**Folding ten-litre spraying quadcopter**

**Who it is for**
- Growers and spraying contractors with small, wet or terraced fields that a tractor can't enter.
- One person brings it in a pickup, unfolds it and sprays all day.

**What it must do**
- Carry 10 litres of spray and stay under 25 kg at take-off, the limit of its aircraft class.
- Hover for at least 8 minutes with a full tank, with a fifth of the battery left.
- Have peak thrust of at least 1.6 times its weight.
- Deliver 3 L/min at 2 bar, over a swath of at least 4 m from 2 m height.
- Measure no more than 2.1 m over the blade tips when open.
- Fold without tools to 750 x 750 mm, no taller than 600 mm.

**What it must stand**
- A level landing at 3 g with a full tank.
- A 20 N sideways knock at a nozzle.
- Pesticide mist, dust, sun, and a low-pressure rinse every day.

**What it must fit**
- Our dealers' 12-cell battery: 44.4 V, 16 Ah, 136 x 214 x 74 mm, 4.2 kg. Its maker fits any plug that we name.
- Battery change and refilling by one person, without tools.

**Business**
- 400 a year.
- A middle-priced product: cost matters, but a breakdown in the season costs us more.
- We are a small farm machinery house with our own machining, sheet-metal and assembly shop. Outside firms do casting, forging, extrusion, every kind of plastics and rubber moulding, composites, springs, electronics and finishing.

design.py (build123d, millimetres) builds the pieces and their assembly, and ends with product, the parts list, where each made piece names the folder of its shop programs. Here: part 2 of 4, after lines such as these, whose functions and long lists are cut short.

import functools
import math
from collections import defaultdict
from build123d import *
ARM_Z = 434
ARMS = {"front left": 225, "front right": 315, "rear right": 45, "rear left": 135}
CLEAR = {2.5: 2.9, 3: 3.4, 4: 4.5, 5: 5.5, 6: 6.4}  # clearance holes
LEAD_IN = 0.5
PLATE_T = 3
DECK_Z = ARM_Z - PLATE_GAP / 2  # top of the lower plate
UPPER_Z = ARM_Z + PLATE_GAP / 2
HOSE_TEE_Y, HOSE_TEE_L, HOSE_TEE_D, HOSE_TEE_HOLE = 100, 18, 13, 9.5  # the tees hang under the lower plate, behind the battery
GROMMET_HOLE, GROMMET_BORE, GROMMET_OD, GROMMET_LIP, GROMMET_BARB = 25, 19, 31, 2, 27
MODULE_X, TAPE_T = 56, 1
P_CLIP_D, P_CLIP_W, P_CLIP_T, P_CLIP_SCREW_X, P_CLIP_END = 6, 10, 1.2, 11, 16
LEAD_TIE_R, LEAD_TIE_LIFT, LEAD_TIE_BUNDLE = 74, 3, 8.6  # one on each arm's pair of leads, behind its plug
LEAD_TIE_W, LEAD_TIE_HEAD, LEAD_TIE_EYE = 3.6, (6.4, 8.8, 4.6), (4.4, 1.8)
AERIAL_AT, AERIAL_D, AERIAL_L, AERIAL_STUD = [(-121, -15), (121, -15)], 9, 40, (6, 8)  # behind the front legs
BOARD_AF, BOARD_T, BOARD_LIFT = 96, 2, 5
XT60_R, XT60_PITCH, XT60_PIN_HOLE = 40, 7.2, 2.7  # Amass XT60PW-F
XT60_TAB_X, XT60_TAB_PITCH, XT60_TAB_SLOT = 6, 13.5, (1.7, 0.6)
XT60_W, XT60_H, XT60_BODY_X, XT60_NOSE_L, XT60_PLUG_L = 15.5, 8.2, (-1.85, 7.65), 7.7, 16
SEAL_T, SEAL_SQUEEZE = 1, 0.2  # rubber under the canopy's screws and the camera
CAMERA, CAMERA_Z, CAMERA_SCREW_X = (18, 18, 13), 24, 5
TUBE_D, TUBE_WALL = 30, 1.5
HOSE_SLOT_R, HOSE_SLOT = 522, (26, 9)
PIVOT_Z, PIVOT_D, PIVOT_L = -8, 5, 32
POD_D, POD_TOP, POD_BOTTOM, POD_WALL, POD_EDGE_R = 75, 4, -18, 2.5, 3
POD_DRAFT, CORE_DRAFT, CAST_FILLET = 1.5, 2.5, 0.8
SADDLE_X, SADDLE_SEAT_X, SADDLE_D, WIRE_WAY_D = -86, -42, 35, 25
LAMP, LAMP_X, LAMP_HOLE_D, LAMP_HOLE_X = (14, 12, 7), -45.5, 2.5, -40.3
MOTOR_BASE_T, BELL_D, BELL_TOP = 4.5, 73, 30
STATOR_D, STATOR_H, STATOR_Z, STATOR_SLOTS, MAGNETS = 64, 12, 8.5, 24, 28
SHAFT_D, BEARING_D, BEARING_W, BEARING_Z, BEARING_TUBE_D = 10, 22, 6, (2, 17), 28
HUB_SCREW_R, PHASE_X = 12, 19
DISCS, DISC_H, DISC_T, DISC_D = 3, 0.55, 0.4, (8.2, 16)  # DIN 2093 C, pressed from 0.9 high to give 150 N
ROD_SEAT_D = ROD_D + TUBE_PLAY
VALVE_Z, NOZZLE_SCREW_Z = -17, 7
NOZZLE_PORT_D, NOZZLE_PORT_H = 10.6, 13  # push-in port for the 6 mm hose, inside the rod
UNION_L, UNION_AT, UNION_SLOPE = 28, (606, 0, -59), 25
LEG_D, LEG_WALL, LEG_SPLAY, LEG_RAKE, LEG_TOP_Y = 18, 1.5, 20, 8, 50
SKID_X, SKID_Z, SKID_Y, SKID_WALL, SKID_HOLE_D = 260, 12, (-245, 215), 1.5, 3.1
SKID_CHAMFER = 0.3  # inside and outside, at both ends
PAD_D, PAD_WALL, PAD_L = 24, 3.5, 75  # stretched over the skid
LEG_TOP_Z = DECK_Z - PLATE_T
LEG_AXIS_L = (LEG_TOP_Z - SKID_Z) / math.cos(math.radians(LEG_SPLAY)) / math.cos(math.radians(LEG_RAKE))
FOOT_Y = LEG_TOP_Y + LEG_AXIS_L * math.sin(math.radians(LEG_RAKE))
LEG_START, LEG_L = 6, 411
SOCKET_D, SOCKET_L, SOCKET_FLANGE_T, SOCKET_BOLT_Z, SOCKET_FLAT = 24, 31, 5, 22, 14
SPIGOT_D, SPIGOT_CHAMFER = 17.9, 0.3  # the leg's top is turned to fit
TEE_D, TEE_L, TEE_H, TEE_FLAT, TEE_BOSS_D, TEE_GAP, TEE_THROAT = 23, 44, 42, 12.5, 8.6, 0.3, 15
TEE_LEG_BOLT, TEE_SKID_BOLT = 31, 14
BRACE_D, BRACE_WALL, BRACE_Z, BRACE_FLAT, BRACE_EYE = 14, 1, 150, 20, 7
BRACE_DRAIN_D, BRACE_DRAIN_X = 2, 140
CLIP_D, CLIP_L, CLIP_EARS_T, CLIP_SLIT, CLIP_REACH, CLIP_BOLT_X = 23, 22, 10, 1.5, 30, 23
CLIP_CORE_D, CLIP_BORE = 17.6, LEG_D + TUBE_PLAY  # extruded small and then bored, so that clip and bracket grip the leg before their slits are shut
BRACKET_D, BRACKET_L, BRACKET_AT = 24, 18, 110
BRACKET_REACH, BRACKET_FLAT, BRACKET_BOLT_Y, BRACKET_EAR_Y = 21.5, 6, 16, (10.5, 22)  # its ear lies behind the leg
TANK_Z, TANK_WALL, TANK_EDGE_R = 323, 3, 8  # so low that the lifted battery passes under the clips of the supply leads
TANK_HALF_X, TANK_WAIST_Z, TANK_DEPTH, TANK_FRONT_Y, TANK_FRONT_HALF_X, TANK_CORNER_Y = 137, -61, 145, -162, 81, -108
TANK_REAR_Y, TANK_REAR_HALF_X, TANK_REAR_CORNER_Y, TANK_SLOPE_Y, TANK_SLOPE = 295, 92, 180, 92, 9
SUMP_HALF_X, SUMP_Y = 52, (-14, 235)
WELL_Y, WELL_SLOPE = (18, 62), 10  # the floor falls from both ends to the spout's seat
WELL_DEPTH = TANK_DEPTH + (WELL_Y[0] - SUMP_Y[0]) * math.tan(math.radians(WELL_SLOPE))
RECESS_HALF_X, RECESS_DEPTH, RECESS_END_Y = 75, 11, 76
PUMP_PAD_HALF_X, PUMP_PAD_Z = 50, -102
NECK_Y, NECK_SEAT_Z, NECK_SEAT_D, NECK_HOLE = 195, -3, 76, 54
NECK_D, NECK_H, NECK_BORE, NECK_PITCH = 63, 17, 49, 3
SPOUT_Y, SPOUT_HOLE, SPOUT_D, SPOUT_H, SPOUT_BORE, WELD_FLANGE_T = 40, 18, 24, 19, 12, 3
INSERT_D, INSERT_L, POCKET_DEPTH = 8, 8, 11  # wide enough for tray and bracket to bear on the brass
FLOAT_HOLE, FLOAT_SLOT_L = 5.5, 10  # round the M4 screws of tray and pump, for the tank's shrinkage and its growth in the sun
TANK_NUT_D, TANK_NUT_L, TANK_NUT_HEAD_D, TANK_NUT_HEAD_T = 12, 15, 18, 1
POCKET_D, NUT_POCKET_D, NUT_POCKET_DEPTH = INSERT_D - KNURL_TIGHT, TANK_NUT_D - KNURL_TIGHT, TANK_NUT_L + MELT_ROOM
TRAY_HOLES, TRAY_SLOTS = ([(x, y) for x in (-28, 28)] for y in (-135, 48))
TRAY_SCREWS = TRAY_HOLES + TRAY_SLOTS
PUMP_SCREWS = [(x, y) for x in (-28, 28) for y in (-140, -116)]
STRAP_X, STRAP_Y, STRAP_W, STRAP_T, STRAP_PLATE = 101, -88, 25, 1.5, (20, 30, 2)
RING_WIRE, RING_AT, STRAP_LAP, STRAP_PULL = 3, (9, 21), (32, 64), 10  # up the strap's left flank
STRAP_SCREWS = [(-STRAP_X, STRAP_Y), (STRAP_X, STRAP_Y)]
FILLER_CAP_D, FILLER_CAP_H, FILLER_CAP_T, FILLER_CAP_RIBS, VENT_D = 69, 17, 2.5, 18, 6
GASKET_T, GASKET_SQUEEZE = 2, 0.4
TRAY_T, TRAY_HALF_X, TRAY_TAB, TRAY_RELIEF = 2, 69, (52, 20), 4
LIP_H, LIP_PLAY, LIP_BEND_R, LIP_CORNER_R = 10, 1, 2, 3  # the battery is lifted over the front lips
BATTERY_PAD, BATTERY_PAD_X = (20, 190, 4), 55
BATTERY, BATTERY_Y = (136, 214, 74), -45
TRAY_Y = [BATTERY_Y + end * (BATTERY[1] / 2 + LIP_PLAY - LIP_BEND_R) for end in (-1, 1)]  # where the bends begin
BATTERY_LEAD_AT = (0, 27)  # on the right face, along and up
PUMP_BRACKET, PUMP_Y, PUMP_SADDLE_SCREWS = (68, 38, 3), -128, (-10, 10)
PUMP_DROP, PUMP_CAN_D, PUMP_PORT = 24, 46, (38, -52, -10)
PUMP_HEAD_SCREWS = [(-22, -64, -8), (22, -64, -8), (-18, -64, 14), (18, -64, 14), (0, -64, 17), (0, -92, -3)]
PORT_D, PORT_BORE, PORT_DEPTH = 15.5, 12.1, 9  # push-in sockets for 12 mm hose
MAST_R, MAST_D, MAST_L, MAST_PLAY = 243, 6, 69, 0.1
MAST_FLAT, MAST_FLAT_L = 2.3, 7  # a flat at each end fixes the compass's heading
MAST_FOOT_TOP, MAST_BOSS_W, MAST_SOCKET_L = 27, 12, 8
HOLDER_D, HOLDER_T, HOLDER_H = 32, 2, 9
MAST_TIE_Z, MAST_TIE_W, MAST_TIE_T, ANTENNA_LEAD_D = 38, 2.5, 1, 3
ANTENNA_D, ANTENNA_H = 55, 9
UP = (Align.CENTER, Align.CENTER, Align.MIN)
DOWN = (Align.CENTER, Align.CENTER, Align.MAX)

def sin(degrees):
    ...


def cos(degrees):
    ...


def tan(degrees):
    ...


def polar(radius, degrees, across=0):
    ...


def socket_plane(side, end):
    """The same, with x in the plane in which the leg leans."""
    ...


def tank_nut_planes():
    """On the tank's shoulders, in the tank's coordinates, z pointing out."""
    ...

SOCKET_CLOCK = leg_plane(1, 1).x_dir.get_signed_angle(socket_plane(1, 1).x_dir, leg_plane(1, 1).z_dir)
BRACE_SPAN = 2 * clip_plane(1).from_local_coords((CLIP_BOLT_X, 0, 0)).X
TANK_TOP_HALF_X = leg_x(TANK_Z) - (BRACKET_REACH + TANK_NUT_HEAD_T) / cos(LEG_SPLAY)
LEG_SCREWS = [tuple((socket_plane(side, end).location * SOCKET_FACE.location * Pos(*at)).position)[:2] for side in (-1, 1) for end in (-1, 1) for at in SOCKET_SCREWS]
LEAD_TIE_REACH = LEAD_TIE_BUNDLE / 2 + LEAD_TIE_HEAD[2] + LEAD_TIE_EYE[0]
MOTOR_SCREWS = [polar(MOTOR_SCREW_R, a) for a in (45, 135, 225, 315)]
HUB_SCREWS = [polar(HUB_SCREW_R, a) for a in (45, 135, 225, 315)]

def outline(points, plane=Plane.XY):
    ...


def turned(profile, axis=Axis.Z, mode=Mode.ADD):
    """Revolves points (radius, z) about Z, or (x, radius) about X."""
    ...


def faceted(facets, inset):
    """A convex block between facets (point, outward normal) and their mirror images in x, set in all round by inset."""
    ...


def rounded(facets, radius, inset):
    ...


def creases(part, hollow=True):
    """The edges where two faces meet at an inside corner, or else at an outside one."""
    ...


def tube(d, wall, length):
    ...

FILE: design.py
LEG_HOLES = [(SOCKET_BOLT_Z, 4.1, SOCKET_CLOCK), (LEG_AXIS_L - TEE_LEG_BOLT, SKID_HOLE_D, 0)]  # along, diameter, turned by


def make_leg_a():
    with BuildPart() as leg:
        r, spigot, bore, foot = LEG_D / 2, SPIGOT_D / 2, LEG_D / 2 - LEG_WALL, LEG_START + LEG_L
        turned([(bore, LEG_START), (spigot - SPIGOT_CHAMFER, LEG_START), (spigot, LEG_START + SPIGOT_CHAMFER), (spigot, SOCKET_L + 1), (r, SOCKET_L + 3),
                (r, foot - LEAD_IN), (r - LEAD_IN, foot), (bore, foot)])
        for z, d, clock in LEG_HOLES:
            with Locations(Pos(0, 0, z) * Rot(0, 0, clock) * Rot(0, 90, 0)):
                Cylinder(d / 2, 2 * LEG_D, mode=Mode.SUBTRACT)
    return leg.part


def make_leg_b():
    return mirror(make_leg_a(), Plane.XZ)


SKID_L = SKID_Y[1] - SKID_Y[0]
SKID_HOLES = [end * (FOOT_Y + TEE_SKID_BOLT) - SKID_Y[0] for end in (-1, 1)]


def make_skid():
    with BuildPart() as skid:
        tube(LEG_D, SKID_WALL, SKID_L)
        chamfer(skid.edges().filter_by(GeomType.CIRCLE), SKID_CHAMFER)
        with Locations(*((x, 0, 0) for x in SKID_HOLES)):
            Cylinder(SKID_HOLE_D / 2, 2 * LEG_D, mode=Mode.SUBTRACT)
    return skid.part


TEE_LEG = Plane((0, 0, 0), (0, 0, 1), (-sin(LEG_RAKE), cos(LEG_RAKE), 0))  # z runs up the leg
TEE_BOLTS = [(TEE_SKID_BOLT, 0), (-TEE_LEG_BOLT * sin(LEG_RAKE), TEE_LEG_BOLT * cos(LEG_RAKE))]


def tee_bores(beyond=1):
    """The skid's seat, the leg's seat and the throat between them."""
    floor = LEG_AXIS_L - LEG_START - LEG_L
    with BuildPart() as bores:
        Cylinder(LEG_D / 2, TEE_L + 2 * beyond, rotation=(0, 90, 0))
        with Locations(TEE_LEG):
            Cylinder(TEE_THROAT / 2, TEE_H, align=UP)
        with Locations(TEE_LEG.offset(floor)):
            Cylinder(LEG_D / 2, TEE_H + beyond - floor, align=UP)
    return bores.part


def make_tee_half_a():
    """Half of the shell that joins leg and skid. The skid runs along x, and +x points to its nearer end."""
    with BuildPart() as half:
        Cylinder(TEE_D / 2, TEE_L + 2, rotation=(0, 90, 0))
        with Locations(TEE_LEG):
            Cylinder(TEE_D / 2 - 0.1, TEE_H + 1, align=UP)
        with BuildSketch():
            with Locations(*TEE_BOLTS):
                Circle(TEE_BOSS_D / 2)
        extrude(amount=TEE_FLAT, taper=POD_DRAFT)
        split(bisect_by=Plane.XY.offset(TEE_GAP))
        for out, reach in ((Vector(1, 0), TEE_L / 2), (Vector(-1, 0), TEE_L / 2), (TEE_LEG.z_dir, TEE_H)):
            split(bisect_by=Plane(out * reach, z_dir=out + Vector(0, 0, tan(POD_DRAFT))), keep=Keep.BOTTOM)
        fillet(creases(half.part).filter_by(lambda e: e.is_closed), CAST_FILLET)
        add(tee_bores(), mode=Mode.SUBTRACT)
        with Locations(*TEE_BOLTS):
            Hole(CLEAR[3] / 2)
    return half.part


def make_tee_half_b():
    return mirror(make_tee_half_a(), Plane.XZ)


def make_skid_pad():
    with BuildPart() as pad:
        tube(PAD_D, PAD_WALL, PAD_L)
    return pad.part


BRACE_L = BRACE_SPAN + 2 * BRACE_EYE


def make_brace():
    """A tube whose ends are pressed flat."""
    flat_w, blend = math.pi * (BRACE_D - BRACE_WALL) / 2 + BRACE_WALL, 1.2 * BRACE_D
    with BuildPart() as half:
        for inset, mode in ((0, Mode.ADD), (BRACE_WALL, Mode.SUBTRACT)):
            with BuildSketch(Plane.YZ.offset(BRACE_L / 2 - BRACE_FLAT - blend)) as round_end:
                SlotOverall(BRACE_D - 2 * inset + 0.02, BRACE_D - 2 * inset)
            with BuildSketch(Plane.YZ.offset(BRACE_L / 2 - BRACE_FLAT)) as flat_end:
                SlotOverall(flat_w - 2 * inset, max(2 * (BRACE_WALL - inset), 0.1))
            loft(ruled=True, mode=mode)
            extrude(round_end.sketch, BRACE_L / 2 - BRACE_FLAT - blend, dir=(-1, 0, 0), mode=mode)
            if not inset:
                extrude(flat_end.sketch, BRACE_FLAT, dir=(1, 0, 0))
        with Locations((BRACE_SPAN / 2, 0, 0)):
            Hole(CLEAR[4] / 2)
        with Locations((BRACE_DRAIN_X, 0, 0)):
            Hole(BRACE_DRAIN_D / 2)
        mirror(about=Plane.YZ)
    return half.part


def brace_clip_outline(bore):
    with BuildSketch() as sketch:
        Circle(CLIP_D / 2)
        Rectangle(CLIP_REACH, CLIP_EARS_T, align=(Align.MIN, Align.CENTER))
        fillet([v for v in sketch.vertices() if v.X > 0 and abs(v.Y) > 1], 1.5)
        Circle(bore / 2, mode=Mode.SUBTRACT)
    return sketch.sketch


def make_brace_clip():
    """The brace lies on the outside of one ear, so that the bolt is free to draw the slit shut."""
    with BuildPart() as clip:
        extrude(brace_clip_outline(CLIP_BORE), CLIP_L / 2, both=True)
        Box(2 * CLIP_REACH, CLIP_SLIT, CLIP_L, align=(Align.MIN, Align.CENTER, Align.CENTER), mode=Mode.SUBTRACT)
        with Locations(Location((CLIP_BOLT_X, 0, 0), (90, 0, 0))):
            Cylinder(CLEAR[4] / 2, CLIP_D, mode=Mode.SUBTRACT)
    return clip.part


def tank_bracket_outline(bore):
    """A ring round the leg, and beside it an ear that reaches in to the tank."""
    near, far = BRACKET_EAR_Y
    with BuildSketch() as sketch:
        Polygon((BRACKET_FLAT, 0), (BRACKET_FLAT, far), (-BRACKET_REACH, far), (-BRACKET_REACH, near), (-BRACKET_D / 2, near), (-BRACKET_D / 4, 0), align=None)
        Circle(BRACKET_D / 2)
        fillet(sketch.vertices().filter_by(lambda v: v.Y > 1), 1.5)
        Circle(bore / 2, mode=Mode.SUBTRACT)
    return sketch.sketch


def make_tank_bracket():
    """One screw, tightened to 1.5 N m, draws the slit shut and holds the tank, so the leg is not drilled here."""
    with BuildPart() as bracket:
        extrude(tank_bracket_outline(CLIP_BORE), BRACKET_L / 2, both=True)
        Box(CLIP_SLIT, 2 * BRACKET_D, BRACKET_L, align=(Align.CENTER, Align.MIN, Align.CENTER), mode=Mode.SUBTRACT)
        with Locations((0, BRACKET_BOLT_Y, 0)):
            Cylinder(CLEAR[5] / 2, 3 * BRACKET_REACH, rotation=(0, 90, 0), mode=Mode.SUBTRACT)
    return bracket.part


# ---- Tank

TANK_POCKETS = ([(x, y, -RECESS_DEPTH, 1) for x, y in TRAY_SCREWS] + [(x, y, 0, 1) for x, y in STRAP_SCREWS]
                + [(x, y, PUMP_PAD_Z, -1) for x, y in PUMP_SCREWS])  # mouth, and the way it looks


def tank_facets():
    lean, fall, waist = tan(2), TANK_DEPTH + TANK_WAIST_Z, TANK_WAIST_Z
    facets = [((0, 0, 0), (0, 0, 1)), ((0, 0, -WELL_DEPTH), (0, 0, -1)), ((TANK_TOP_HALF_X, 0, 0), (cos(LEG_SPLAY), 0, sin(LEG_SPLAY)))]
    facets += [((0, y, -WELL_DEPTH), (0, end * sin(WELL_SLOPE), -cos(WELL_SLOPE))) for y, end in zip(WELL_Y, (-1, 1))]
    rim = [(0, TANK_FRONT_Y), (TANK_FRONT_HALF_X, TANK_FRONT_Y), (TANK_HALF_X, TANK_CORNER_Y), (TANK_HALF_X, TANK_REAR_CORNER_Y),
           (TANK_REAR_HALF_X, TANK_REAR_Y), (0, TANK_REAR_Y)]
    sump = [(0, SUMP_Y[0]), (SUMP_HALF_X - 12, SUMP_Y[0]), (SUMP_HALF_X, 0), (SUMP_HALF_X - 15, SUMP_Y[1]), (0, SUMP_Y[1])]
    for a, b, low in zip(rim, rim[1:], sump):
        out = Vector(b[1] - a[1], a[0] - b[0]).normalized()
        reach = out.dot(Vector(a) - Vector(low))
        facets += [((*a, waist), (round(out.X, 9), out.Y, lean)), ((*a, waist), (round(out.X, 9) * fall, out.Y * fall, -reach))]
    facets.append(((0, TANK_SLOPE_Y, 0), (0, sin(TANK_SLOPE), cos(TANK_SLOPE))))  # the top falls away to the filler
    return facets


@functools.cache
def tank_body(inset):
    """The tank as a solid, or with inset its room."""
    lean = tan(2)
    pad = (((0, 0, PUMP_PAD_Z), (0, 0, -1)), ((0, 0, TANK_WAIST_Z + 12), (0, 0, 1)), ((PUMP_PAD_HALF_X, 0, PUMP_PAD_Z), (1, 0, -lean)),
           ((0, TANK_FRONT_Y + 3, PUMP_PAD_Z), (0, -1, -lean)), ((0, -60, 0), (0, 1, 0)))
    recess = (((0, 0, -RECESS_DEPTH), (0, 0, -1)), ((0, 0, 20), (0, 0, 1)), ((RECESS_HALF_X, 0, -RECESS_DEPTH), (1, 0, -0.3)),
              ((0, RECESS_END_Y, -RECESS_DEPTH), (0, 1, -0.3)), ((0, TANK_FRONT_Y - 30, 0), (0, -1, 0)))
    with BuildPart() as body:
        add(faceted(tank_facets(), TANK_EDGE_R))
        offset(amount=TANK_EDGE_R - inset)
        add(rounded(pad, 6, inset))
        add(rounded(recess, 4, -inset), mode=Mode.SUBTRACT)
        fillet(creases(body.part), 3 + inset)
        fillet(creases(body.part, hollow=False), 5 - inset)
        with Locations((0, NECK_Y, NECK_SEAT_Z - inset)):
            Cone(NECK_SEAT_D / 2 - inset + 40 * lean, NECK_SEAT_D / 2 - inset, 40, align=DOWN)
        root, rim = body.edges().filter_by(lambda e: e.is_closed).sort_by(Axis.Z)
        fillet(root, 3 + inset)
        fillet(rim, 4 - inset)
        pockets = [(Location((x, y, z), (90 - 90 * way, 0, 0)), POCKET_D, POCKET_DEPTH) for x, y, z, way in TANK_POCKETS]
        for mouth, d, depth in pockets + [(plane.location, NUT_POCKET_D, NUT_POCKET_DEPTH) for plane in tank_nut_planes()]:
            with BuildPart(mode=Mode.PRIVATE) as pin:
                Cylinder(d / 2 + inset, depth + inset, align=DOWN)
                if inset:
                    fillet(pin.edges().group_by(Axis.Z)[0], inset)
            with Locations(mouth):
                add(pin.part, mode=Mode.SUBTRACT)
    return body.part


def make_tank():
    """Rotomoulded at this yearly number, with a blind boss round every insert and flat seats for the spin-welded neck and spout."""
    with BuildPart() as tank:
        add(tank_body(0))
        add(tank_body(TANK_WALL), mode=Mode.SUBTRACT)
        with Locations((0, NECK_Y, NECK_SEAT_Z)):
            Cylinder(NECK_HOLE / 2, 10, mode=Mode.SUBTRACT)
        with Locations((0, SPOUT_Y, -WELL_DEPTH)):
            Cylinder(SPOUT_HOLE / 2, 10, mode=Mode.SUBTRACT)
    return tank.part


def make_gasket():
    with BuildPart() as gasket:
        with BuildSketch():
            Circle(NECK_D / 2 + 0.3)
            Circle(NECK_BORE / 2, mode=Mode.SUBTRACT)
        extrude(amount=-GASKET_T)
    return gasket.part


def tray_outline(lip):
    """The tray laid flat, with lips of this length beyond the start of their bends."""
    (front, rear), tab = TRAY_Y, TRAY_TAB[0] / 2
    with BuildSketch() as sketch:
        with Locations((0, (front + rear) / 2)):
            Rectangle(2 * TRAY_HALF_X, rear - front + 2 * lip)
        with Locations((0, front)):
            Rectangle(TRAY_TAB[0], 2 * TRAY_TAB[1])
        with Locations((0, front + TRAY_RELIEF - TRAY_TAB[1])), GridLocations(2 * tab + TRAY_RELIEF, 0, 2, 1):
            SlotOverall(2 * TRAY_TAB[1], TRAY_RELIEF, rotation=90, mode=Mode.SUBTRACT)
        fillet(sketch.vertices().filter_by(lambda v: not front - 1 < v.Y < rear + 1), LIP_CORNER_R)
        for side in (-1, 1):
            with Locations((side * 22, -43)), GridLocations(0, 16, 1, 9):
                SlotOverall(38, 5, rotation=side * 30, mode=Mode.SUBTRACT)  # drains
        with Locations(*TRAY_HOLES):
            Circle(FLOAT_HOLE / 2, mode=Mode.SUBTRACT)
        with Locations(*TRAY_SLOTS):
            SlotOverall(FLOAT_SLOT_L, FLOAT_HOLE, rotation=90, mode=Mode.SUBTRACT)
    return sketch.sketch


def tray_lip(width):
    """Bent up from y = 0 toward +y."""
    outer = LIP_BEND_R + TRAY_T
    with BuildPart() as lip:
        with BuildSketch(Plane.YZ):
            with Locations((0, outer)):
                Circle(outer)
                Circle(LIP_BEND_R, mode=Mode.SUBTRACT)
                Rectangle(outer, outer, align=(Align.MIN, Align.MAX), mode=Mode.INTERSECT)
            with Locations((LIP_BEND_R, outer)):
                Rectangle(TRAY_T, LIP_H - outer, align=(Align.MIN, Align.MIN))
        extrude(amount=width / 2, both=True)
        fillet(lip.edges().filter_by(Axis.Y).group_by(Axis.Z)[-1], LIP_CORNER_R)
    return lip.part


def make_battery_tray():
    """A lip behind the battery, and one in front of it on each side of the flat tab."""
    (front, rear), inner = TRAY_Y, TRAY_TAB[0] / 2 + TRAY_RELIEF
    with BuildPart() as tray:
        extrude(tray_outline(0), TRAY_T)
        with Locations((0, rear)):
            add(tray_lip(2 * TRAY_HALF_X))
        with Locations(Location((0, front), 180)), GridLocations(inner + TRAY_HALF_X, 0, 2, 1):
            add(tray_lip(TRAY_HALF_X - inner))
    return tray.part


def make_battery_pad():
    with BuildPart() as pad:
        with BuildSketch():
            RectangleRounded(*BATTERY_PAD[:2], 4)
        extrude(amount=BATTERY_PAD[2])
    return pad.part


def make_strap_plate():
    with BuildPart() as plate:
        with BuildSketch():
            RectangleRounded(*STRAP_PLATE[:2], 3)
            Circle(CLEAR[4] / 2, mode=Mode.SUBTRACT)
        extrude(amount=STRAP_PLATE[2])
    return plate.part


SINK_D = 6.8  # takes an ISO 10642 M3 head


def make_pump_bracket():
    with BuildPart() as bracket:
        with BuildSketch():
            RectangleRounded(*PUMP_BRACKET[:2], 4)
            with Locations(*((x, y - PUMP_Y) for x, y in PUMP_SCREWS)):
                Circle(FLOAT_HOLE / 2, mode=Mode.SUBTRACT)
        extrude(amount=-PUMP_BRACKET[2])
        with Locations(*((0, y) for y in PUMP_SADDLE_SCREWS)):
            CounterSinkHole(CLEAR[3] / 2, SINK_D / 2, counter_sink_angle=90)
    return bracket.part


# ---- Standard parts

def drive_socket(across, top, depth):
    with BuildSketch(Plane.XY.offset(top)) as hexagon:
        RegularPolygon(across / 2, 6, major_radius=False)
    return hexagon.sketch, -depth


def shank(d, length):
    tip = 0.12 * d
    return [(0, -length), (d / 2 - tip, -length), (d / 2, tip - length)]


def socket_screw(d, length):
    head, key = {3: (5.5, 2.5), 4: (7, 3), 5: (8.5, 4)}[d]  # ISO 4762
    with BuildPart() as screw:
        turned(shank(d, length) + [(d / 2, 0), (head / 2, 0), (head / 2, 0.9 * d), (head / 2 - 0.1 * d, d), (0, d)])
        extrude(*drive_socket(key, d, 0.55 * d), mode=Mode.SUBTRACT)
    return screw.part


def button_screw(d, length):
    head, high, key = {2.5: (4.7, 1.4, 1.5), 3: (5.7, 1.65, 2), 4: (7.6, 2.2, 2.5)}[d]  # ISO 7380
    with BuildPart() as screw:
        turned(shank(d, length) + [(d / 2, 0), (head / 2, 0), (head / 2, 0.15 * high), (0.4 * head, 0.65 * high), (0.25 * head, high), (0, high)])
        extrude(*drive_socket(key, high, 0.65 * high), mode=Mode.SUBTRACT)
    return screw.part


def flanged_screw(length):
    flange, rim, head, high = 9.4, 0.8, 7.1, 2.2  # ISO 7380-2 M4
    with BuildPart() as screw:
        turned(shank(4, length) + [(2, 0), (flange / 2, 0), (flange / 2, rim), (head / 2, rim), (0.4 * head, 0.75 * high), (0.25 * head, high), (0, high)])
        extrude(*drive_socket(2.5, high, 0.65 * high), mode=Mode.SUBTRACT)
    return screw.part


def countersunk_screw(length):
    with BuildPart() as screw:
        turned(shank(3, length) + [(1.5, -1.86), (3.36, 0), (0, 0)])  # ISO 10642 M3
        extrude(*drive_socket(2, 0, 1.3), mode=Mode.SUBTRACT)
    return screw.part


def set_screw(length):
    with BuildPart() as screw:
        turned(shank(3, length) + [(1.5, 0), (0, 0)])  # ISO 4026 M3
        extrude(*drive_socket(1.5, 0, 1.5), mode=Mode.SUBTRACT)
    return screw.part


def locknut(d):
    across, body, high = {3: (5.5, 2.4, 4), 4: (7, 3.2, 5)}[d]  # ISO 10511
    with BuildPart() as nut:
        extrude(*drive_socket(across, body, body))
        Cylinder(across / 2 - 0.2, high, align=UP)
        Hole(d / 2)
    return nut.part


def make_aerial_nut():
    with BuildPart() as nut:
        extrude(*drive_socket(10, 3, 3))  # ISO 4035 M6 x 0.75
        Hole(AERIAL_STUD[0] / 2)
    return nut.part


def ring(outside, bore, height):
    with BuildPart() as part:
        Cylinder(outside / 2, height, align=UP)
        Hole(bore / 2)
    return part.part


def make_pivot_pin():
    r = PIVOT_D / 2  # ISO 2338
    with BuildPart() as pin:
        turned([(0, 0), (r - 0.5, 0), (r, 0.5), (r, PIVOT_L - 0.5), (r - 0.5, PIVOT_L), (0, PIVOT_L)])
    return pin.part


def make_disc_spring():
    """About its middle, and drawn a little into what it presses on."""
    (inner, outer), half = (d / 2 for d in DISC_D), DISC_H / 2 + 0.1
    with BuildPart() as spring:
        turned([(outer, -half), (outer, DISC_T - half), (inner, half), (inner, half - DISC_T)])
    return spring.part


def make_p_clip():
    """The lead runs along y, and the screw is at +x."""
    r = P_CLIP_D / 2
    with BuildPart() as clip:
        with BuildSketch(Plane.XZ):
            Rectangle(P_CLIP_END, 2 * P_CLIP_T, align=(Align.MIN, Align.MIN))
            with Locations((0, r + P_CLIP_T)):
                Circle(r + P_CLIP_T)
                Circle(r, mode=Mode.SUBTRACT)
        extrude(amount=P_CLIP_W / 2, both=True)
        fillet(clip.edges().filter_by(Axis.Z).group_by(Axis.X)[-1], 4)
        with Locations((P_CLIP_SCREW_X, 0)):
            Hole(4.4 / 2)
    return clip.part

def make_hose_grommet():
    """Lines the slot in the underside of an arm tube, whose axis is x."""
    length, width = HOSE_SLOT
    with BuildPart() as grommet:
        for d, wall, grow in ((TUBE_D + 3, 1.5, 2), (TUBE_D, TUBE_WALL, 0), (TUBE_D - 2 * TUBE_WALL, 1, 0.7)):  # lip, neck, barb
            with BuildPart():
                with BuildSketch():
                    SlotOverall(length + 2 * grow, width + 2 * grow)
                extrude(amount=-TUBE_D)
                Cylinder(d / 2, 2 * length, rotation=(0, 90, 0), mode=Mode.INTERSECT)
                Cylinder(d / 2 - wall, 2 * length, rotation=(0, 90, 0), mode=Mode.SUBTRACT)
        with BuildSketch():
            SlotOverall(length - 2, width - 2)
        extrude(amount=-TUBE_D, mode=Mode.SUBTRACT)
    return grommet.part


def make_grommet():
    r, lip, hole, tip = GROMMET_BORE / 2, GROMMET_OD / 2, GROMMET_HOLE / 2, -PLATE_T - GROMMET_LIP
    with BuildPart() as grommet:
        turned([(r, GROMMET_LIP), (lip, GROMMET_LIP), (lip, 0), (hole, 0), (hole, -PLATE_T), (GROMMET_BARB / 2, -PLATE_T), (hole - 0.5, tip), (r, tip)])
        fillet(grommet.edges().filter_by(GeomType.CIRCLE).group_by(Axis.Z)[-1], 1.2)
    return grommet.part


def make_insert():
    # The knurl's crests, which lie melted into the pocket's wall, are left off
    with BuildPart() as insert:
        Cylinder(POCKET_D / 2, INSERT_L, align=DOWN)
        Hole(4 / 2)
    return insert.part


def make_tank_nut():
    # The knurl's crests, which lie melted into the pocket's wall, are left off
    r, core = NUT_POCKET_D / 2, TANK_NUT_L - 1.5
    with BuildPart() as nut:
        turned([(2.5, TANK_NUT_HEAD_T), (TANK_NUT_HEAD_D / 2, TANK_NUT_HEAD_T), (TANK_NUT_HEAD_D / 2, 0), (r, 0), (r, -TANK_NUT_L), (0, -TANK_NUT_L), (0, -core), (2.5, -core)])
    return nut.part


# ---- Motor and speed controller, their insides

def make_motor_base():
    r, seat, top = POD_D / 2 - 0.1, BEARING_D / 2, BEARING_Z[1] + BEARING_W
    with BuildPart() as base:
        turned([(seat, 0), (r - 0.4, 0), (r, 0.4), (r, MOTOR_BASE_T - 0.5), (r - 0.5, MOTOR_BASE_T), (BEARING_TUBE_D / 2, MOTOR_BASE_T), (BEARING_TUBE_D / 2, top),
                (seat, top), (seat, BEARING_Z[1]), (seat - 1.3, BEARING_Z[1]), (seat - 1.3, BEARING_Z[0] + BEARING_W), (seat, BEARING_Z[0] + BEARING_W)])
        with BuildSketch():
            with Locations(*MOTOR_SCREWS):
                Circle(3 / 2)
            with Locations((PHASE_X, 0)):
                SlotOverall(16, 5, rotation=90)
        extrude(amount=MOTOR_BASE_T, mode=Mode.SUBTRACT)
    return base.part


def make_motor_stator():
    r, bore, top = STATOR_D / 2, BEARING_TUBE_D / 2, STATOR_Z + STATOR_H
    with BuildPart() as stator:
        turned([(bore, STATOR_Z), (bore + 4, STATOR_Z), (bore + 5, STATOR_Z - 2.5), (r - 2.5, STATOR_Z - 2.5), (r - 1.5, STATOR_Z), (r, STATOR_Z),
                (r, top), (r - 1.5, top), (r - 2.5, top + 2.5), (bore + 5, top + 2.5), (bore + 4, top), (bore, top)])
        with PolarLocations(r - 4, STATOR_SLOTS, 180 / STATOR_SLOTS):
            Box(14, 1.4, 2 * BELL_TOP, mode=Mode.SUBTRACT)
    return stator.part


def make_motor_bell():
    r, rim, boss = BELL_D / 2, MOTOR_BASE_T + 0.8, BEARING_Z[1] + BEARING_W + 0.8
    with BuildPart() as bell:
        turned([(r - 1.8, rim), (r, rim), (r, BELL_TOP - 5), (r - 0.5, BELL_TOP - 4.6), (r - 0.5, BELL_TOP - 2), (r - 2.5, BELL_TOP), (SHAFT_D / 2, BELL_TOP),
                (SHAFT_D / 2, boss), (16, boss), (18, BELL_TOP - 2.5), (r - 3.5, BELL_TOP - 2.5), (r - 1.8, BELL_TOP - 5.5)])
        with Locations((0, 0, STATOR_Z)), PolarLocations(STATOR_D / 2 + 1.7, MAGNETS):
            Box(2.6, 6, STATOR_H, align=UP)
        with Locations(*((x, y, BELL_TOP) for x, y in HUB_SCREWS)):
            Hole(3 / 2, 5.5)
    return bell.part


def make_motor_shaft():
    r, top, clip = SHAFT_D / 2, BEARING_Z[1] + BEARING_W, BEARING_Z[0]
    with BuildPart() as shaft:
        turned([(0, -0.5), (r, -0.5), (r, clip - 1), (r - 0.3, clip - 1), (r - 0.3, clip), (r, clip), (r, top), (6.5, top), (6.5, top + 0.8), (r, top + 0.8),
                (r, BELL_TOP + 3.5), (r - 0.5, BELL_TOP + 4), (0, BELL_TOP + 4)])
    return shaft.part


def make_motor_bearing():
    r, bore, w = BEARING_D / 2, SHAFT_D / 2 + 0.02, BEARING_W  # 6900, shielded
    with BuildPart() as bearing:
        turned([(bore, 0), (6.9, 0), (6.9, 0.4), (9.4, 0.4), (9.4, 0), (r, 0), (r, w), (9.4, w), (9.4, w - 0.4), (6.9, w - 0.4), (6.9, w), (bore, w)])
    return bearing.part


def make_motor_circlip():
    with BuildPart() as clip:
        add(ring(13.6, SHAFT_D - 0.6, 1))
        Box(8, 2, 3, align=(Align.MIN, Align.CENTER, Align.CENTER), mode=Mode.SUBTRACT)
    return clip.part


ESC_BOARD_Z, ESC_TOP = 6, 7.6


def make_speed_controller():
    """Stands on the pod's floor by its heat spreader."""
    with BuildPart() as esc:
        Box(40, 15, ESC_BOARD_Z, align=UP)
        with Locations((0, 0, ESC_BOARD_Z)):
            Cylinder(22.5, ESC_TOP - ESC_BOARD_Z, align=UP)
        with Locations((7, 0, ESC_TOP)), GridLocations(8, 7, 2, 3):
            Box(6, 5, 1, align=UP)  # the bridge's transistors
        with Locations((-2, 0, ESC_TOP + 3.8)), GridLocations(0, 30, 1, 2):
            Cylinder(4, 18, rotation=(0, 90, 0))  # capacitors
        with Locations((-8, 0, ESC_TOP)):
            Box(7, 7, 1.2, align=UP)
    return esc.part


def make_lamp():
    """Its hollow back lies under the pod's saddle."""
    length, width, high = LAMP
    with BuildPart() as lamp:
        with BuildSketch(Plane.XY.offset(-TUBE_D / 2)):
            RectangleRounded(length, width, 3)
        extrude(amount=TUBE_D / 2 - SADDLE_D / 2 - high)
        fillet(lamp.edges().group_by(Axis.Z)[0], 2.5)
        Cylinder(SADDLE_D / 2, length, rotation=(0, 90, 0), mode=Mode.SUBTRACT)
    return lamp.part


# ---- Nozzle, z = 0 at the rod's end, the valve toward +x

VALVE_SEAT_X, NOZZLE_END_Z = 14, -42


def along_x(d, start, end, z=0, y=0):
    return Solid.make_cylinder(d / 2, end - start, Plane.YZ.offset(start).shift_origin((start, y, z)))


def make_nozzle_body():
    bore = ROD_SEAT_D / 2
    with BuildPart() as body:
        turned([(1.5, 1), (3.05, 1), (3.05, NOZZLE_PORT_H), (NOZZLE_PORT_D / 2, NOZZLE_PORT_H), (NOZZLE_PORT_D / 2, 0),
                (bore, 0), (bore, 13), (9.3, 13), (9.3, -2), (7.5, -5), (7.5, -26), (8.5, -27), (8.5, NOZZLE_END_Z),
                (4.5, NOZZLE_END_Z), (4.5, -27), (1.5, -26), (1.5, VALVE_Z - 1.5), (0, VALVE_Z - 1.5), (0, VALVE_Z + 4.5), (1.5, VALVE_Z + 4.5)])
        add(along_x(19, 3, VALVE_SEAT_X, VALVE_Z))
        add(along_x(7, -13, -8, NOZZLE_SCREW_Z))
        add(along_x(3, -13, -6, NOZZLE_SCREW_Z), mode=Mode.SUBTRACT)
        add(along_x(15, VALVE_SEAT_X - 3, VALVE_SEAT_X, VALVE_Z) - along_x(6, 0, VALVE_SEAT_X, VALVE_Z), mode=Mode.SUBTRACT)  # ring round the seat
        add(along_x(2.8, 0, VALVE_SEAT_X, VALVE_Z + 5.3), mode=Mode.SUBTRACT)
        add(along_x(3.6, -1, VALVE_SEAT_X, VALVE_Z), mode=Mode.SUBTRACT)
    return body.part


def make_valve_cap():
    with BuildPart() as cap:
        turned([(-6, 9.5), (-6, 12), (7, 12), (9, 7.5), (17, 6.5), (17, 0), (14, 0), (14, 4.5), (1, 4.5), (1, 9.5)], Axis.X)
        for k in range(8):
            with Locations(Rot(45 * k, 0, 0) * Pos(0.5, 0, 12)):
                Box(12, 2, 1.6)
    return cap.part


def make_valve_plunger():
    """With its spring, which holds the diaphragm on the seat below 0.7 bar."""
    with BuildPart() as plunger:
        turned([(1, 0), (1, 4.2), (3, 4.2), (3, 3.5), (14, 3.5), (14, 2.7), (3, 2.7), (3, 0)], Axis.X)
    return plunger.part


def make_valve_diaphragm():
    with BuildPart() as diaphragm:
        turned([(-0.1, 0), (-0.1, 9.5), (1.1, 9.5), (1.1, 0)], Axis.X)
    return diaphragm.part


def make_nozzle_sieve():
    with BuildPart() as sieve:
        turned([(2.8, 0), (4.5, 0), (4.5, 1.5), (3.5, 1.5), (3.5, 13), (2.8, 13)])
        with Locations((0, 0, 13)):
            Cylinder(3.5, 0.6, align=UP)
        with Locations((0, 0, 7.5)), PolarLocations(3, 6):
            Box(2, 0.8, 9, mode=Mode.SUBTRACT)
    return sieve.part


def make_nozzle_tip():
    with BuildPart() as tip:
        turned([(2.5, 0), (7.5, 0), (7.5, -3), (5, -3), (5, -11), (4, -12), (0.5, -12), (0.5, -9), (2.5, -7)])
        with Locations((0, 0, -12)):
            Box(12, 0.8, 3, mode=Mode.SUBTRACT)  # the fan's slit
    return tip.part


def make_nozzle_cap():
    with BuildPart() as cap:
        turned([(0, 9), (11.5, 9), (11.5, -6), (9.5, -9), (0, -9)])
        with BuildSketch(Plane.XY.offset(-7)):
            RectangleRounded(35, 11, 3)  # finger grips
        extrude(amount=15)
        with Locations((0, 0, -3)):
            Cylinder(8.5, 12, align=UP, mode=Mode.SUBTRACT)
        Hole(5.1)
    return cap.part


# ---- Plumbing

COLLET_T = 3


def make_collet(hose):
    return ring(hose + 5.5, hose + 0.1, COLLET_T)


def make_union():
    bore, r, half = 3.05, 5.5, UNION_L / 2
    with BuildPart() as union:
        turned([(bore, -half), (r, -half), (r, -4), (r - 0.8, -3), (r - 0.8, 3), (r, 4), (r, half), (bore, half)])
    return union.part


REDUCER_ENDS = (-17, 5)


def make_reducer():
    """8 mm hose toward -z, 12 mm toward +z."""
    (small, big), r = REDUCER_ENDS, PORT_D / 2
    with BuildPart() as reducer:
        turned([(4.05, small), (5.5, small), (6.5, small + 5), (6.5, -4), (r, -1), (r, big), (PORT_BORE / 2, big), (PORT_BORE / 2, 0), (4.05, 0)])
    return reducer.part


def port_socket(mouth, z=0, y=0):
    """The room for the hose in a port that runs along x."""
    return along_x(PORT_BORE, *sorted((mouth, mouth - math.copysign(PORT_DEPTH, mouth))), z, y)


BRANCH_L, BRANCH_X = 18, 7


def make_branch():
    with BuildPart() as branch:
        with BuildSketch():
            SlotCenterToCenter(2 * BRANCH_X, 13.4)
        extrude(amount=BRANCH_L)
        Cylinder(6.5, BRANCH_L, align=DOWN)
        with BuildSketch(Plane.XY.offset(2)):
            SlotCenterToCenter(2 * BRANCH_X, 8.3)
        extrude(amount=4, mode=Mode.SUBTRACT)
        with Locations((-BRANCH_X, 0, 3), (BRANCH_X, 0, 3), (0, 0, -BRANCH_L)):
            Cylinder(4.05, BRANCH_L + 3, align=UP, mode=Mode.SUBTRACT)
    return branch.part


def make_hose_tee():
    """8 mm in from +y, 6 mm out to both sides; a mounting hole in each crook."""
    with BuildPart() as tee:
        with BuildSketch():
            with Locations((0, HOSE_TEE_HOLE)), GridLocations(2 * HOSE_TEE_HOLE, 0, 2, 1):
                RectangleRounded(8, 8, 3)
                Circle(CLEAR[3] / 2, mode=Mode.SUBTRACT)
        extrude(amount=HOSE_TEE_D / 2, both=True)
        for across, stem, mode in ((HOSE_TEE_D - 0.2, 12.6, Mode.ADD), (6.1, 8.1, Mode.SUBTRACT)):
            Cylinder(across / 2, 2 * HOSE_TEE_L, rotation=(0, 90, 0), mode=mode)
            Cylinder(stem / 2, HOSE_TEE_L, rotation=(-90, 0, 0), align=UP, mode=mode)
    return tee.part


OUTLET_PORT, OUTLET_SEAT_Z = (32, -13), GASKET_SQUEEZE - GASKET_T


def make_tank_outlet():
    """Nut, strainer and elbow; z = 0 is the spout's end."""
    with BuildPart() as outlet:
        turned([(0, -21.5), (8.5, -21.5), (8.5, -4.5), (15.5, -4.5), (15.5, 14), (SPOUT_D / 2, 14), (SPOUT_D / 2, OUTLET_SEAT_Z), (5.7, OUTLET_SEAT_Z), (5.7, 34), (0, 34)])
        add(along_x(PORT_D, 0, *OUTLET_PORT))
        with Locations((0, 0, -18)):
            Cylinder(4.4, 50.5, align=UP, mode=Mode.SUBTRACT)
        add(along_x(8, 0, *OUTLET_PORT), mode=Mode.SUBTRACT)
        add(port_socket(*OUTLET_PORT), mode=Mode.SUBTRACT)
        with Locations((0, 0, 18)), PolarLocations(5, 8):
            Box(3, 1, 26, mode=Mode.SUBTRACT)
    return outlet.part


def weld_fitting(hole, flange, d, height, bore):
    """A threaded stub whose flange is spin-welded to the tank at z = 0."""
    with BuildPart() as fitting:
        turned([(bore / 2, -TANK_WALL), (hole / 2 - 0.1, -TANK_WALL), (hole / 2 - 0.1, 0), (flange / 2, 0), (flange / 2, WELD_FLANGE_T), (d / 2, WELD_FLANGE_T),
                (d / 2, height - LEAD_IN), (d / 2 - LEAD_IN, height), (bore / 2, height)])
    return fitting.part


def make_filler_cap():
    """z = 0 is the seat of the gasket."""
    r, skirt = FILLER_CAP_D / 2, -FILLER_CAP_H + FILLER_CAP_T
    with BuildPart() as cap:
        turned([(VENT_D / 2, 0), (NECK_D / 2, 0), (NECK_D / 2, skirt), (r, skirt), (r - 0.5, FILLER_CAP_T), (VENT_D / 2, FILLER_CAP_T)])
        fillet(cap.edges().group_by(Axis.Z)[-1].sort_by(SortBy.RADIUS)[-1], 2)
        with Locations((0, 0, skirt)), PolarLocations(r - 0.6, FILLER_CAP_RIBS, 10):
            Cone(2, 1.3, -skirt, align=UP)
    return cap.part


def make_vent():
    r = VENT_D / 2
    with BuildPart() as vent:
        turned([(0.8, -3), (r - 0.6, -3), (r + 0.7, -0.5), (r + 0.7, 0), (r, 0), (r, FILLER_CAP_T), (8, FILLER_CAP_T), (7, FILLER_CAP_T + 2.5), (0.8, FILLER_CAP_T + 3)])
    return vent.part


METER_D, METER_H, METER_PORT, METER_EDGE_R = 40, 22, (30, 9), 4
TIE_W, TIE_T = 4.8, 1.2


def make_flow_meter():
    """Both ports point to -x, and the turbine's chamber joins them."""
    reach, apart = METER_PORT
    with BuildPart() as meter:
        Cylinder(METER_D / 2, METER_H)
        fillet(meter.edges().filter_by(GeomType.CIRCLE), METER_EDGE_R)
        for y in (-apart, apart):
            add(along_x(PORT_D, -reach, -5, y=y))
            add(along_x(8, -reach, 0, y=y), mode=Mode.SUBTRACT)
            add(port_socket(-reach, y=y), mode=Mode.SUBTRACT)
        Cylinder(15, 12, mode=Mode.SUBTRACT)
    return meter.part


def make_cable_tie():
    """Round the flow meter and the brace that it lies on."""
    y, z = METER_D / 2 - METER_EDGE_R, METER_H / 2 - METER_EDGE_R
    top, low = Vector(0, -METER_H / 2 - BRACE_D / 2), Vector(y, -z)
    slope = math.degrees(math.atan2(low.Y - top.Y, y) + math.asin((METER_EDGE_R - BRACE_D / 2) / (low - top).length))

    def loop(grow):
        out = Vector(sin(slope), -cos(slope))
        with BuildSketch() as sketch:
            RectangleRounded(METER_D + 2 * grow, METER_H + 2 * grow, METER_EDGE_R + grow)
            with Locations(top):
                Circle(BRACE_D / 2 + grow)
            side = [top + out * (BRACE_D / 2 + grow), low + out * (METER_EDGE_R + grow), low]
            Polygon(side + [Vector(-p.X, p.Y) for p in side[::-1]], align=None)
        return sketch.sketch

    with BuildPart() as tie:
        with BuildSketch(Plane.YZ):
            add(loop(TIE_T))
            with Locations((METER_D / 2 + 3, 0)):
                Rectangle(5, 6)  # its ratchet
            add(loop(0), mode=Mode.SUBTRACT)
        extrude(amount=TIE_W / 2, both=True)
    return tie.part


LEAD_TIE_H = (LEAD_TIE_BUNDLE + TIE_T + LEAD_TIE_HEAD[0]) / 2


def make_lead_tie():
    """Stands on its screw eye, at +y; the leads run along x."""
    r, (length, width, high), (hole, eye_t) = LEAD_TIE_BUNDLE / 2, LEAD_TIE_HEAD, LEAD_TIE_EYE
    with BuildPart() as tie:
        with BuildSketch(Plane.YZ), Locations((0, LEAD_TIE_H)):
            Circle(r + TIE_T)
            Rectangle(r + TIE_T, r + TIE_T, align=(Align.MIN, Align.MAX))
            Circle(r, mode=Mode.SUBTRACT)
        extrude(amount=LEAD_TIE_W / 2, both=True)
        with Locations((0, r + high / 2, 0)):
            Box(width, high, length, align=UP)
        with BuildSketch(), Locations((0, LEAD_TIE_REACH)):
            Circle(hole)
            Rectangle(1.4 * hole, hole + 1, align=(Align.CENTER, Align.MAX))
            Circle(hole / 2, mode=Mode.SUBTRACT)
        extrude(amount=eye_t)
    return tie.part


def make_mast_tie():
    """Round the mast, and the antenna's lead at +x."""
    r, lead = MAST_D / 2, ANTENNA_LEAD_D / 2
    slope = math.degrees(math.acos((r - lead) / (r + lead)))
    with BuildPart() as tie:
        with BuildSketch():
            with Locations((-r - 2, 0)):
                Rectangle(3, 4)  # its ratchet
            for grow, mode in ((MAST_TIE_T, Mode.ADD), (0, Mode.SUBTRACT)):
                near, far = Vector(polar(r + grow, slope)), Vector(polar(lead + grow, slope)) + Vector(r + lead, 0)
                Circle(r + grow, mode=mode)
                Polygon((near.X, -near.Y), (far.X, -far.Y), far, near, align=None, mode=mode)
                with Locations((r + lead, 0)):
                    Circle(lead + grow, mode=mode)
        extrude(amount=MAST_TIE_W / 2, both=True)
    return tie.part


def about_y(profile):
    """Revolves points (radius, y) about Y."""
    return revolve(outline(profile), Axis.Y)


PUMP_FACE_Y, PUMP_REAR_Y, DIAPHRAGM_Y = -27, 31, (-44, -42.5)


def make_pump_motor():
    r = PUMP_CAN_D / 2
    with BuildPart() as motor:
        about_y([(2.55, PUMP_FACE_Y), (r, PUMP_FACE_Y), (r, PUMP_REAR_Y - 3), (r - 3, PUMP_REAR_Y), (0, PUMP_REAR_Y), (0, 27), (2.55, 27), (2.55, 20), (18, 20),
                 (18, -21), (2.55, -21)])
        with Locations((0, 0, PUMP_DROP)):
            Box(18, PUMP_BRACKET[1] - 4, 4, align=DOWN)
            with Locations(*((0, y) for y in PUMP_SADDLE_SCREWS)):
                Hole(3 / 2, 5.6)
        for side in (-1, 1):  # the cheeks of its foot
            cheek = [(side * 14, PUMP_DROP), (side * 22, PUMP_DROP), (side * 21, 6), (side * 14, 15)]
            extrude(outline(cheek, Plane.XZ), PUMP_BRACKET[1] / 2 - 2, both=True)
    return motor.part


def make_pump_stator():
    with BuildPart() as stator:
        about_y([(10.5, -14), (12, -18), (16.5, -18), (18, -14), (18, 14), (16.5, 18), (12, 18), (10.5, 14)])
    return stator.part


def make_pump_rotor():
    with BuildPart() as rotor:
        about_y([(0, -36), (2.5, -36), (2.5, -21), (4, -21), (4, -14), (10, -14), (10, 14), (4, 14), (4, 20), (2.5, 20), (2.5, 26), (0, 26)])
        with Locations((1, -32, 0)):
            Cylinder(7, 8, rotation=(90, 0, 0))  # eccentric bearing
        with Locations(Location((0, -38.5, 0), (90, 0, 0)) * Rot(0, 4, 0)):
            Cylinder(17, 5.4)  # wobble plate
    return rotor.part


def make_pump_diaphragm():
    with BuildPart() as diaphragm:
        about_y([(0, DIAPHRAGM_Y[0]), (21.5, DIAPHRAGM_Y[0]), (21.5, DIAPHRAGM_Y[1]), (0, DIAPHRAGM_Y[1])])
    return diaphragm.part


def make_pump_head():
    reach, port_y, port_z = PUMP_PORT
    with BuildPart() as head:
        with BuildSketch(Plane.XZ.offset(-PUMP_FACE_Y)):
            RectangleRounded(56, 47, 17)
        extrude(amount=37)
        with BuildSketch(Plane.XZ.offset(64)):
            with Locations((0, -5)):
                RectangleRounded(36, 30, 7)  # pressure switch
        extrude(amount=28, taper=3)
        with Locations(*(Location(at, (90, 0, 0)) for at in PUMP_HEAD_SCREWS)):
            Cylinder(3 / 2, 3, align=DOWN, mode=Mode.SUBTRACT)
        add(along_x(PORT_D, -reach, reach, port_z, port_y))
        with BuildPart(mode=Mode.SUBTRACT):
            about_y([(0, -47), (18, -47), (18, DIAPHRAGM_Y[0]), (21.5, DIAPHRAGM_Y[0]), (21.5, DIAPHRAGM_Y[1]), (19, DIAPHRAGM_Y[1]), (19, PUMP_FACE_Y), (0, PUMP_FACE_Y)])
            for side in (-1, 1):
                add(along_x(7, *sorted((side * 5, side * reach)), port_z, port_y))
                add(port_socket(side * reach, port_z, port_y))
            with Locations((-9, port_y, port_z), (9, port_y, port_z)):
                Cylinder(2.2, 12, rotation=(90, 0, 0))  # seats of the one-way valves
    return head.part


def make_pump_screw():
    """Pan head with a cross recess; its shank is drawn short"""
    with BuildPart() as screw:
        turned([(0, -3), (1.5, -3), (1.5, 0), (2.8, 0), (2.8, 1.4), (1.8, 2.2), (0, 2.4)])
        with Locations((0, 0, 1)), PolarLocations(0, 2, angular_range=180):
            Box(3, 0.7, 2, align=UP, mode=Mode.SUBTRACT)
    return screw.part


# ---- Electrics

def make_battery():
    width, length, height = BATTERY
    with BuildPart() as battery:
        Box(*BATTERY, align=UP)
        fillet(battery.edges().filter_by(Axis.Y).group_by(Axis.Z)[-1], 5)
        with BuildSketch(Plane.XY.offset(20)):
            Rectangle(width + 2, length + 2)
            Rectangle(width - 2, length - 2, mode=Mode.SUBTRACT)
        extrude(amount=1.2, mode=Mode.SUBTRACT)  # seam of the case
        with BuildSketch(Plane.XZ.offset(length / 2)):
            with Locations((0, 48)):
                RectangleRounded(width - 14, 40, 4)
        extrude(amount=-1, mode=Mode.SUBTRACT)
        with BuildSketch(Plane.XZ.offset(length / 2 - 1)):
            with Locations((-39, 55)):
                Circle(5.5)  # button
            with Locations((-13, 55)), GridLocations(8, 0, 4, 1):
                SlotOverall(7, 3, rotation=90)  # charge lamps
        extrude(amount=1.5)
        add(along_x(19, width / 2 - 1, width / 2 + 3, *BATTERY_LEAD_AT[::-1]))
    return battery.part


BATTERY_Z = TRAY_T + BATTERY_PAD[2] - RECESS_DEPTH  # measured from the tank's top, negative in the recess


STRAP_FOOT_X, STRAP_TOP = STRAP_X - STRAP_PLATE[0] / 2 - 2, Vector(BATTERY[0] / 2 - 1.2, BATTERY_Z + BATTERY[2])
STRAP_FLANK = Location((-STRAP_FOOT_X, 0), math.degrees(math.atan2(STRAP_TOP.Y, STRAP_FOOT_X - STRAP_TOP.X)))  # x up the left flank, y out of it
RING_LIFT = STRAP_T + RING_WIRE / 2


def webbing_loop(bar, closed):
    """Turned back round a bar of the ring, and lying on itself again further along the flank."""
    with BuildSketch() as loop:
        with Locations((bar, RING_LIFT)):
            Circle(RING_LIFT)
        Polygon((bar, 0), (closed, 0), (closed, 2 * STRAP_T), (bar, 2 * RING_LIFT), align=None)
        with Locations((bar, RING_LIFT)):
            Circle(RING_WIRE / 2, mode=Mode.SUBTRACT)
    return STRAP_FLANK * loop.sketch


def make_strap():
    """Screwed down on the right. On the left it is pulled back through the ring and laid on itself, hooks on loops, where a hand reaches it."""
    lap, end = STRAP_LAP
    with BuildSketch(Plane.XZ) as under:
        Polygon((-STRAP_FOOT_X, 0), (STRAP_FOOT_X, 0), STRAP_TOP, (-STRAP_TOP.X, STRAP_TOP.Y), align=None)
        fillet(under.vertices().group_by(Axis.Y)[-1], 5)
    with BuildPart() as strap:
        with BuildSketch(Plane.XZ):
            offset(under.sketch_local, STRAP_T)
            Rectangle(STRAP_X + STRAP_PLATE[0] / 2, STRAP_T, align=(Align.MIN, Align.MIN))
            add(under.sketch_local, mode=Mode.SUBTRACT)
            Rectangle(4 * STRAP_X, 10, align=(Align.CENTER, Align.MAX), mode=Mode.SUBTRACT)
            with Locations(STRAP_FLANK):
                Rectangle(2 * RING_AT[1], 10, mode=Mode.SUBTRACT)
                with Locations((lap, STRAP_T)):
                    Rectangle(end - lap, STRAP_T, align=(Align.MIN, Align.MIN))
                with Locations(Location((end - 1, STRAP_T), 35)):
                    Rectangle(STRAP_PULL, STRAP_T, align=(Align.MIN, Align.MIN))  # pull tab
            add(webbing_loop(RING_AT[1], lap))
        extrude(amount=STRAP_W / 2, both=True)
        with Locations((STRAP_X, 0)):
            Hole(CLEAR[4] / 2)
    return strap.part


def make_strap_tab():
    """Holds the ring to the left strap plate."""
    with BuildPart() as tab:
        with BuildSketch(Plane.XZ):
            with Locations((-STRAP_FOOT_X, 0)):
                Rectangle(STRAP_PLATE[0] + 2, STRAP_T, align=(Align.MAX, Align.MIN))
            with Locations(STRAP_FLANK):
                Rectangle(RING_AT[0], STRAP_T, align=(Align.MIN, Align.MIN))
            add(webbing_loop(RING_AT[0], RING_AT[0] - 5))
        extrude(amount=STRAP_W / 2, both=True)
        with Locations((-STRAP_X, 0)):
            Hole(CLEAR[4] / 2)
    return tab.part


def make_strap_ring():
    """Lies flat, its two bars along y."""
    span = RING_AT[1] - RING_AT[0]
    with BuildSketch() as centre:
        RectangleRounded(span, STRAP_W + 2 * RING_WIRE, 2.5)
    path = centre.wire()
    with BuildPart() as wire:
        with BuildSketch(Plane(path @ 0, z_dir=path % 0)):
            Circle(RING_WIRE / 2)
        sweep(path=path)
    return wire.part


def xt_outline(width, height, plane):
    """Two corners are cut off, so that it mates one way round only."""
    with BuildSketch(plane) as sketch:
        Rectangle(width, height)
        chamfer(sketch.vertices().group_by(Axis.X)[-1], 0.3 * height)
    return sketch.sketch


def make_xt60_socket():
    """Lies on the board on two pins and two anchor tabs, its nose toward +x."""
    back, front = XT60_BODY_X
    with BuildPart() as socket:
        with Locations((back, 0, 0)):
            Box(front - back, XT60_W, XT60_H, align=(Align.MIN, Align.CENTER, Align.MIN))
        extrude(xt_outline(XT60_W - 1.7, XT60_H - 1.7, Plane((front, 0, XT60_H / 2), (0, 1, 0), (1, 0, 0))), XT60_NOSE_L)
        with GridLocations(0, XT60_PITCH, 1, 2):
            Cylinder(XT60_PIN_HOLE / 2 - 0.1, BOARD_T + 1, align=DOWN)
        with Locations((XT60_TAB_X, 0)), GridLocations(0, XT60_TAB_PITCH, 1, 2):
            Box(1.2, 0.4, BOARD_T + 1, align=DOWN)
    return socket.part


def make_xt60_plug():
    with BuildPart() as plug:
        extrude(xt_outline(XT60_W, XT60_H, Plane.YZ), XT60_PLUG_L)
        extrude(xt_outline(XT60_W - 1.74, XT60_H - 1.74, Plane.YZ), XT60_NOSE_L, mode=Mode.SUBTRACT)
    return plug.part


QS8 = (26, 13, 28)  # QS8-S main plugs; contacts that bear the hover current need a housing this large
QS8_NOSE_L, QS8_PITCH, QS8_PIN_D = 13, 13, 8


def make_qs8(socket):
    """The leads come in at z = 0, and it mates toward -z."""
    width, thick, length = QS8
    with BuildPart() as plug:
        if socket:
            extrude(xt_outline(width, thick, Plane.XY), QS8_NOSE_L - length)
            extrude(xt_outline(width - 2.1, thick - 2.1, Plane.XY), -length)
        else:
            extrude(xt_outline(width, thick, Plane.XY), -length)
            extrude(xt_outline(width - 2, thick - 2, Plane.XY.offset(-length)), QS8_NOSE_L, mode=Mode.SUBTRACT)
        with Locations((0, 0, QS8_NOSE_L - length)), GridLocations(QS8_PITCH, 0, 2, 1):
            Cylinder(QS8_PIN_D / 2, QS8_NOSE_L - (0 if socket else 1), align=DOWN, mode=Mode.SUBTRACT if socket else Mode.ADD)
    return plug.part


def make_plug_grip():
    """Hood and finger grip of the battery's plug."""
    width, thick, length = QS8
    with BuildPart() as grip:
        Box(width, thick + 6, 10, align=UP)
        with Locations((0, thick / 2 + 7, -10)):
            Box(width, 14, 28)
        fillet(grip.edges().filter_by(Axis.X).filter_by(lambda e: abs(e.center().Y - thick / 2) > 0.1), 1.5)
    return grip.part


def module(size, ports):
    """An electronics case on its foam tape, with sockets along both long sides."""
    with BuildPart() as case:
        with BuildSketch():
            RectangleRounded(size[0] - 4, size[1] - 4, 2)
        extrude(amount=TAPE_T)
        with BuildSketch(Plane.XY.offset(TAPE_T)):
            RectangleRounded(*size[:2], 3)
        extrude(amount=size[2])
        chamfer(case.edges().group_by(Axis.Z)[-1], 1)
        with Locations((0, 0, TAPE_T + size[2] / 2)), GridLocations(10, size[1], ports, 2):
            Box(7, 2, 4, mode=Mode.SUBTRACT)
    return case.part


def make_camera():
    """Looks along +z."""
    with BuildPart() as camera:
        with BuildSketch():
            RectangleRounded(*CAMERA[:2], 2)
        extrude(amount=CAMERA[2])
        with Locations((0, 0, CAMERA[2])):
            Cylinder(6.5, 5, align=UP)
            with Locations((0, 0, 5)):
                Cylinder(3, 2, mode=Mode.SUBTRACT)
        with Locations((-CAMERA[0] / 2, 0, CAMERA[2] / 2)):
            Box(6, 6, 5, align=(Align.MAX, Align.CENTER, Align.CENTER))  # its lead's plug
        with GridLocations(2 * CAMERA_SCREW_X, 0, 2, 1):
            Cylinder(2.5 / 2, 7, align=UP, mode=Mode.SUBTRACT)
    return camera.part


def make_camera_pad():
    with BuildPart() as pad:
        with BuildSketch():
            RectangleRounded(*CAMERA[:2], 2)
            with GridLocations(2 * CAMERA_SCREW_X, 0, 2, 1):
                Circle(CLEAR[2.5] / 2, mode=Mode.SUBTRACT)
        extrude(amount=-SEAL_T)
    return pad.part


def make_aerial():
    """Hangs under the lower plate by a hollow stud."""
    r, (stud, high) = AERIAL_D / 2, AERIAL_STUD
    with BuildPart() as aerial:
        turned([(0, high - 2), (1, high - 2), (1, high), (stud / 2, high), (stud / 2, 0), (r, 0), (r, -8), (r - 1, -AERIAL_L), (0, -AERIAL_L)])
        fillet(aerial.edges().filter_by(GeomType.CIRCLE).group_by(Axis.Z)[0], 2.5)
    return aerial.part


def make_antenna():
    """z = 0 is the top of its holder."""
    r = ANTENNA_D / 2
    with BuildPart() as antenna:
        turned([(0, 0), (HOLDER_D / 2 + 2, 0), (r - 2, 1), (r, 2.5), (r, ANTENNA_H - 1), (0, ANTENNA_H)])
        fillet(antenna.edges().filter_by(GeomType.CIRCLE).group_by(Axis.Z)[-1], 3)
    return antenna.part


HOLDER_SCREW_Z = -HOLDER_T - MAST_FLAT_L / 2


def make_antenna_holder():
    bore, r = (MAST_D + MAST_PLAY) / 2, MAST_BOSS_W / 2
    with BuildPart() as holder:
        turned([(0, 0), (HOLDER_D / 2, 0), (HOLDER_D / 2, -HOLDER_T), (r, -HOLDER_T), (r, -HOLDER_H), (bore, -HOLDER_H), (bore, -HOLDER_T), (0, -HOLDER_T)])
        with Locations(Location((0, 0, HOLDER_SCREW_Z), (-90, 0, 0))):
            Cylinder(3 / 2, MAST_BOSS_W, align=UP, mode=Mode.SUBTRACT)
    return holder.part


if __name__ == "__main__":
    places, bodies, joins, joints, stops, drives, order = defaultdict(list), defaultdict(list, frame=[]), [], [], [], [], []
    ABOVE, BELOW, FLIP = (0, 0, 1), (0, 0, -1), Rot(180, 0, 0)
    TO_X, TO_Y = Rot(0, 90, 0), Rot(-90, 0, 0)

    def point(place, x=0, y=0, z=0):
        return [round(v, 4) for v in (place * Pos(x, y, z)).position]

    def way(place, x, y, z):
        return [round(b - a, 6) for a, b in zip(place.position, (place * Pos(x, y, z)).position)]

    def put(piece, place, body="frame"):
        places[piece].append(place)
        bodies[body].append(f"{piece}-{len(places[piece])}")
        return bodies[body][-1]

    def fit(steps, copies, source, travel=40):
        steps.append({"put": copies, "from": list(source), "travel": travel})
        return copies

    def drive_in(steps, piece, spots, body="frame", travel=30):
        """Fasteners, each from the side that its own +z points to."""
        sides = defaultdict(list)
        for spot in spots:
            sides[tuple(way(spot, 0, 0, 1))].append(put(piece, spot, body))
        return [copy for side, copies in sides.items() for copy in fit(steps, copies, side, travel)]

    def group(name, steps, source, travel):
        order.append({"group": name, "steps": steps})
        fit(order, ["@" + name], source, travel)

    # Centre frame, from the lower plate up
    leg_corners = [(side, end) for side in (-1, 1) for end in (-1, 1)]
    arms = {name: Location((0, 0, ARM_Z), (0, 0, angle)) for name, angle in ARMS.items()}
    deck, upper, roof = Pos(0, 0, DECK_Z), Pos(0, 0, UPPER_Z), Pos(0, 0, UPPER_Z + PLATE_T)
    board_top = DECK_Z + BOARD_LIFT + BOARD_T
    order.append({"put": [put("Lower plate", Pos(0, 0, LEG_TOP_Z))]})
    sockets = fit(order, [put("Leg socket", socket_plane(*corner).location) for corner in leg_corners], BELOW)
    drive_in(order, "Button screw M4x8", [deck * Pos(at) for at in LEG_SCREWS])
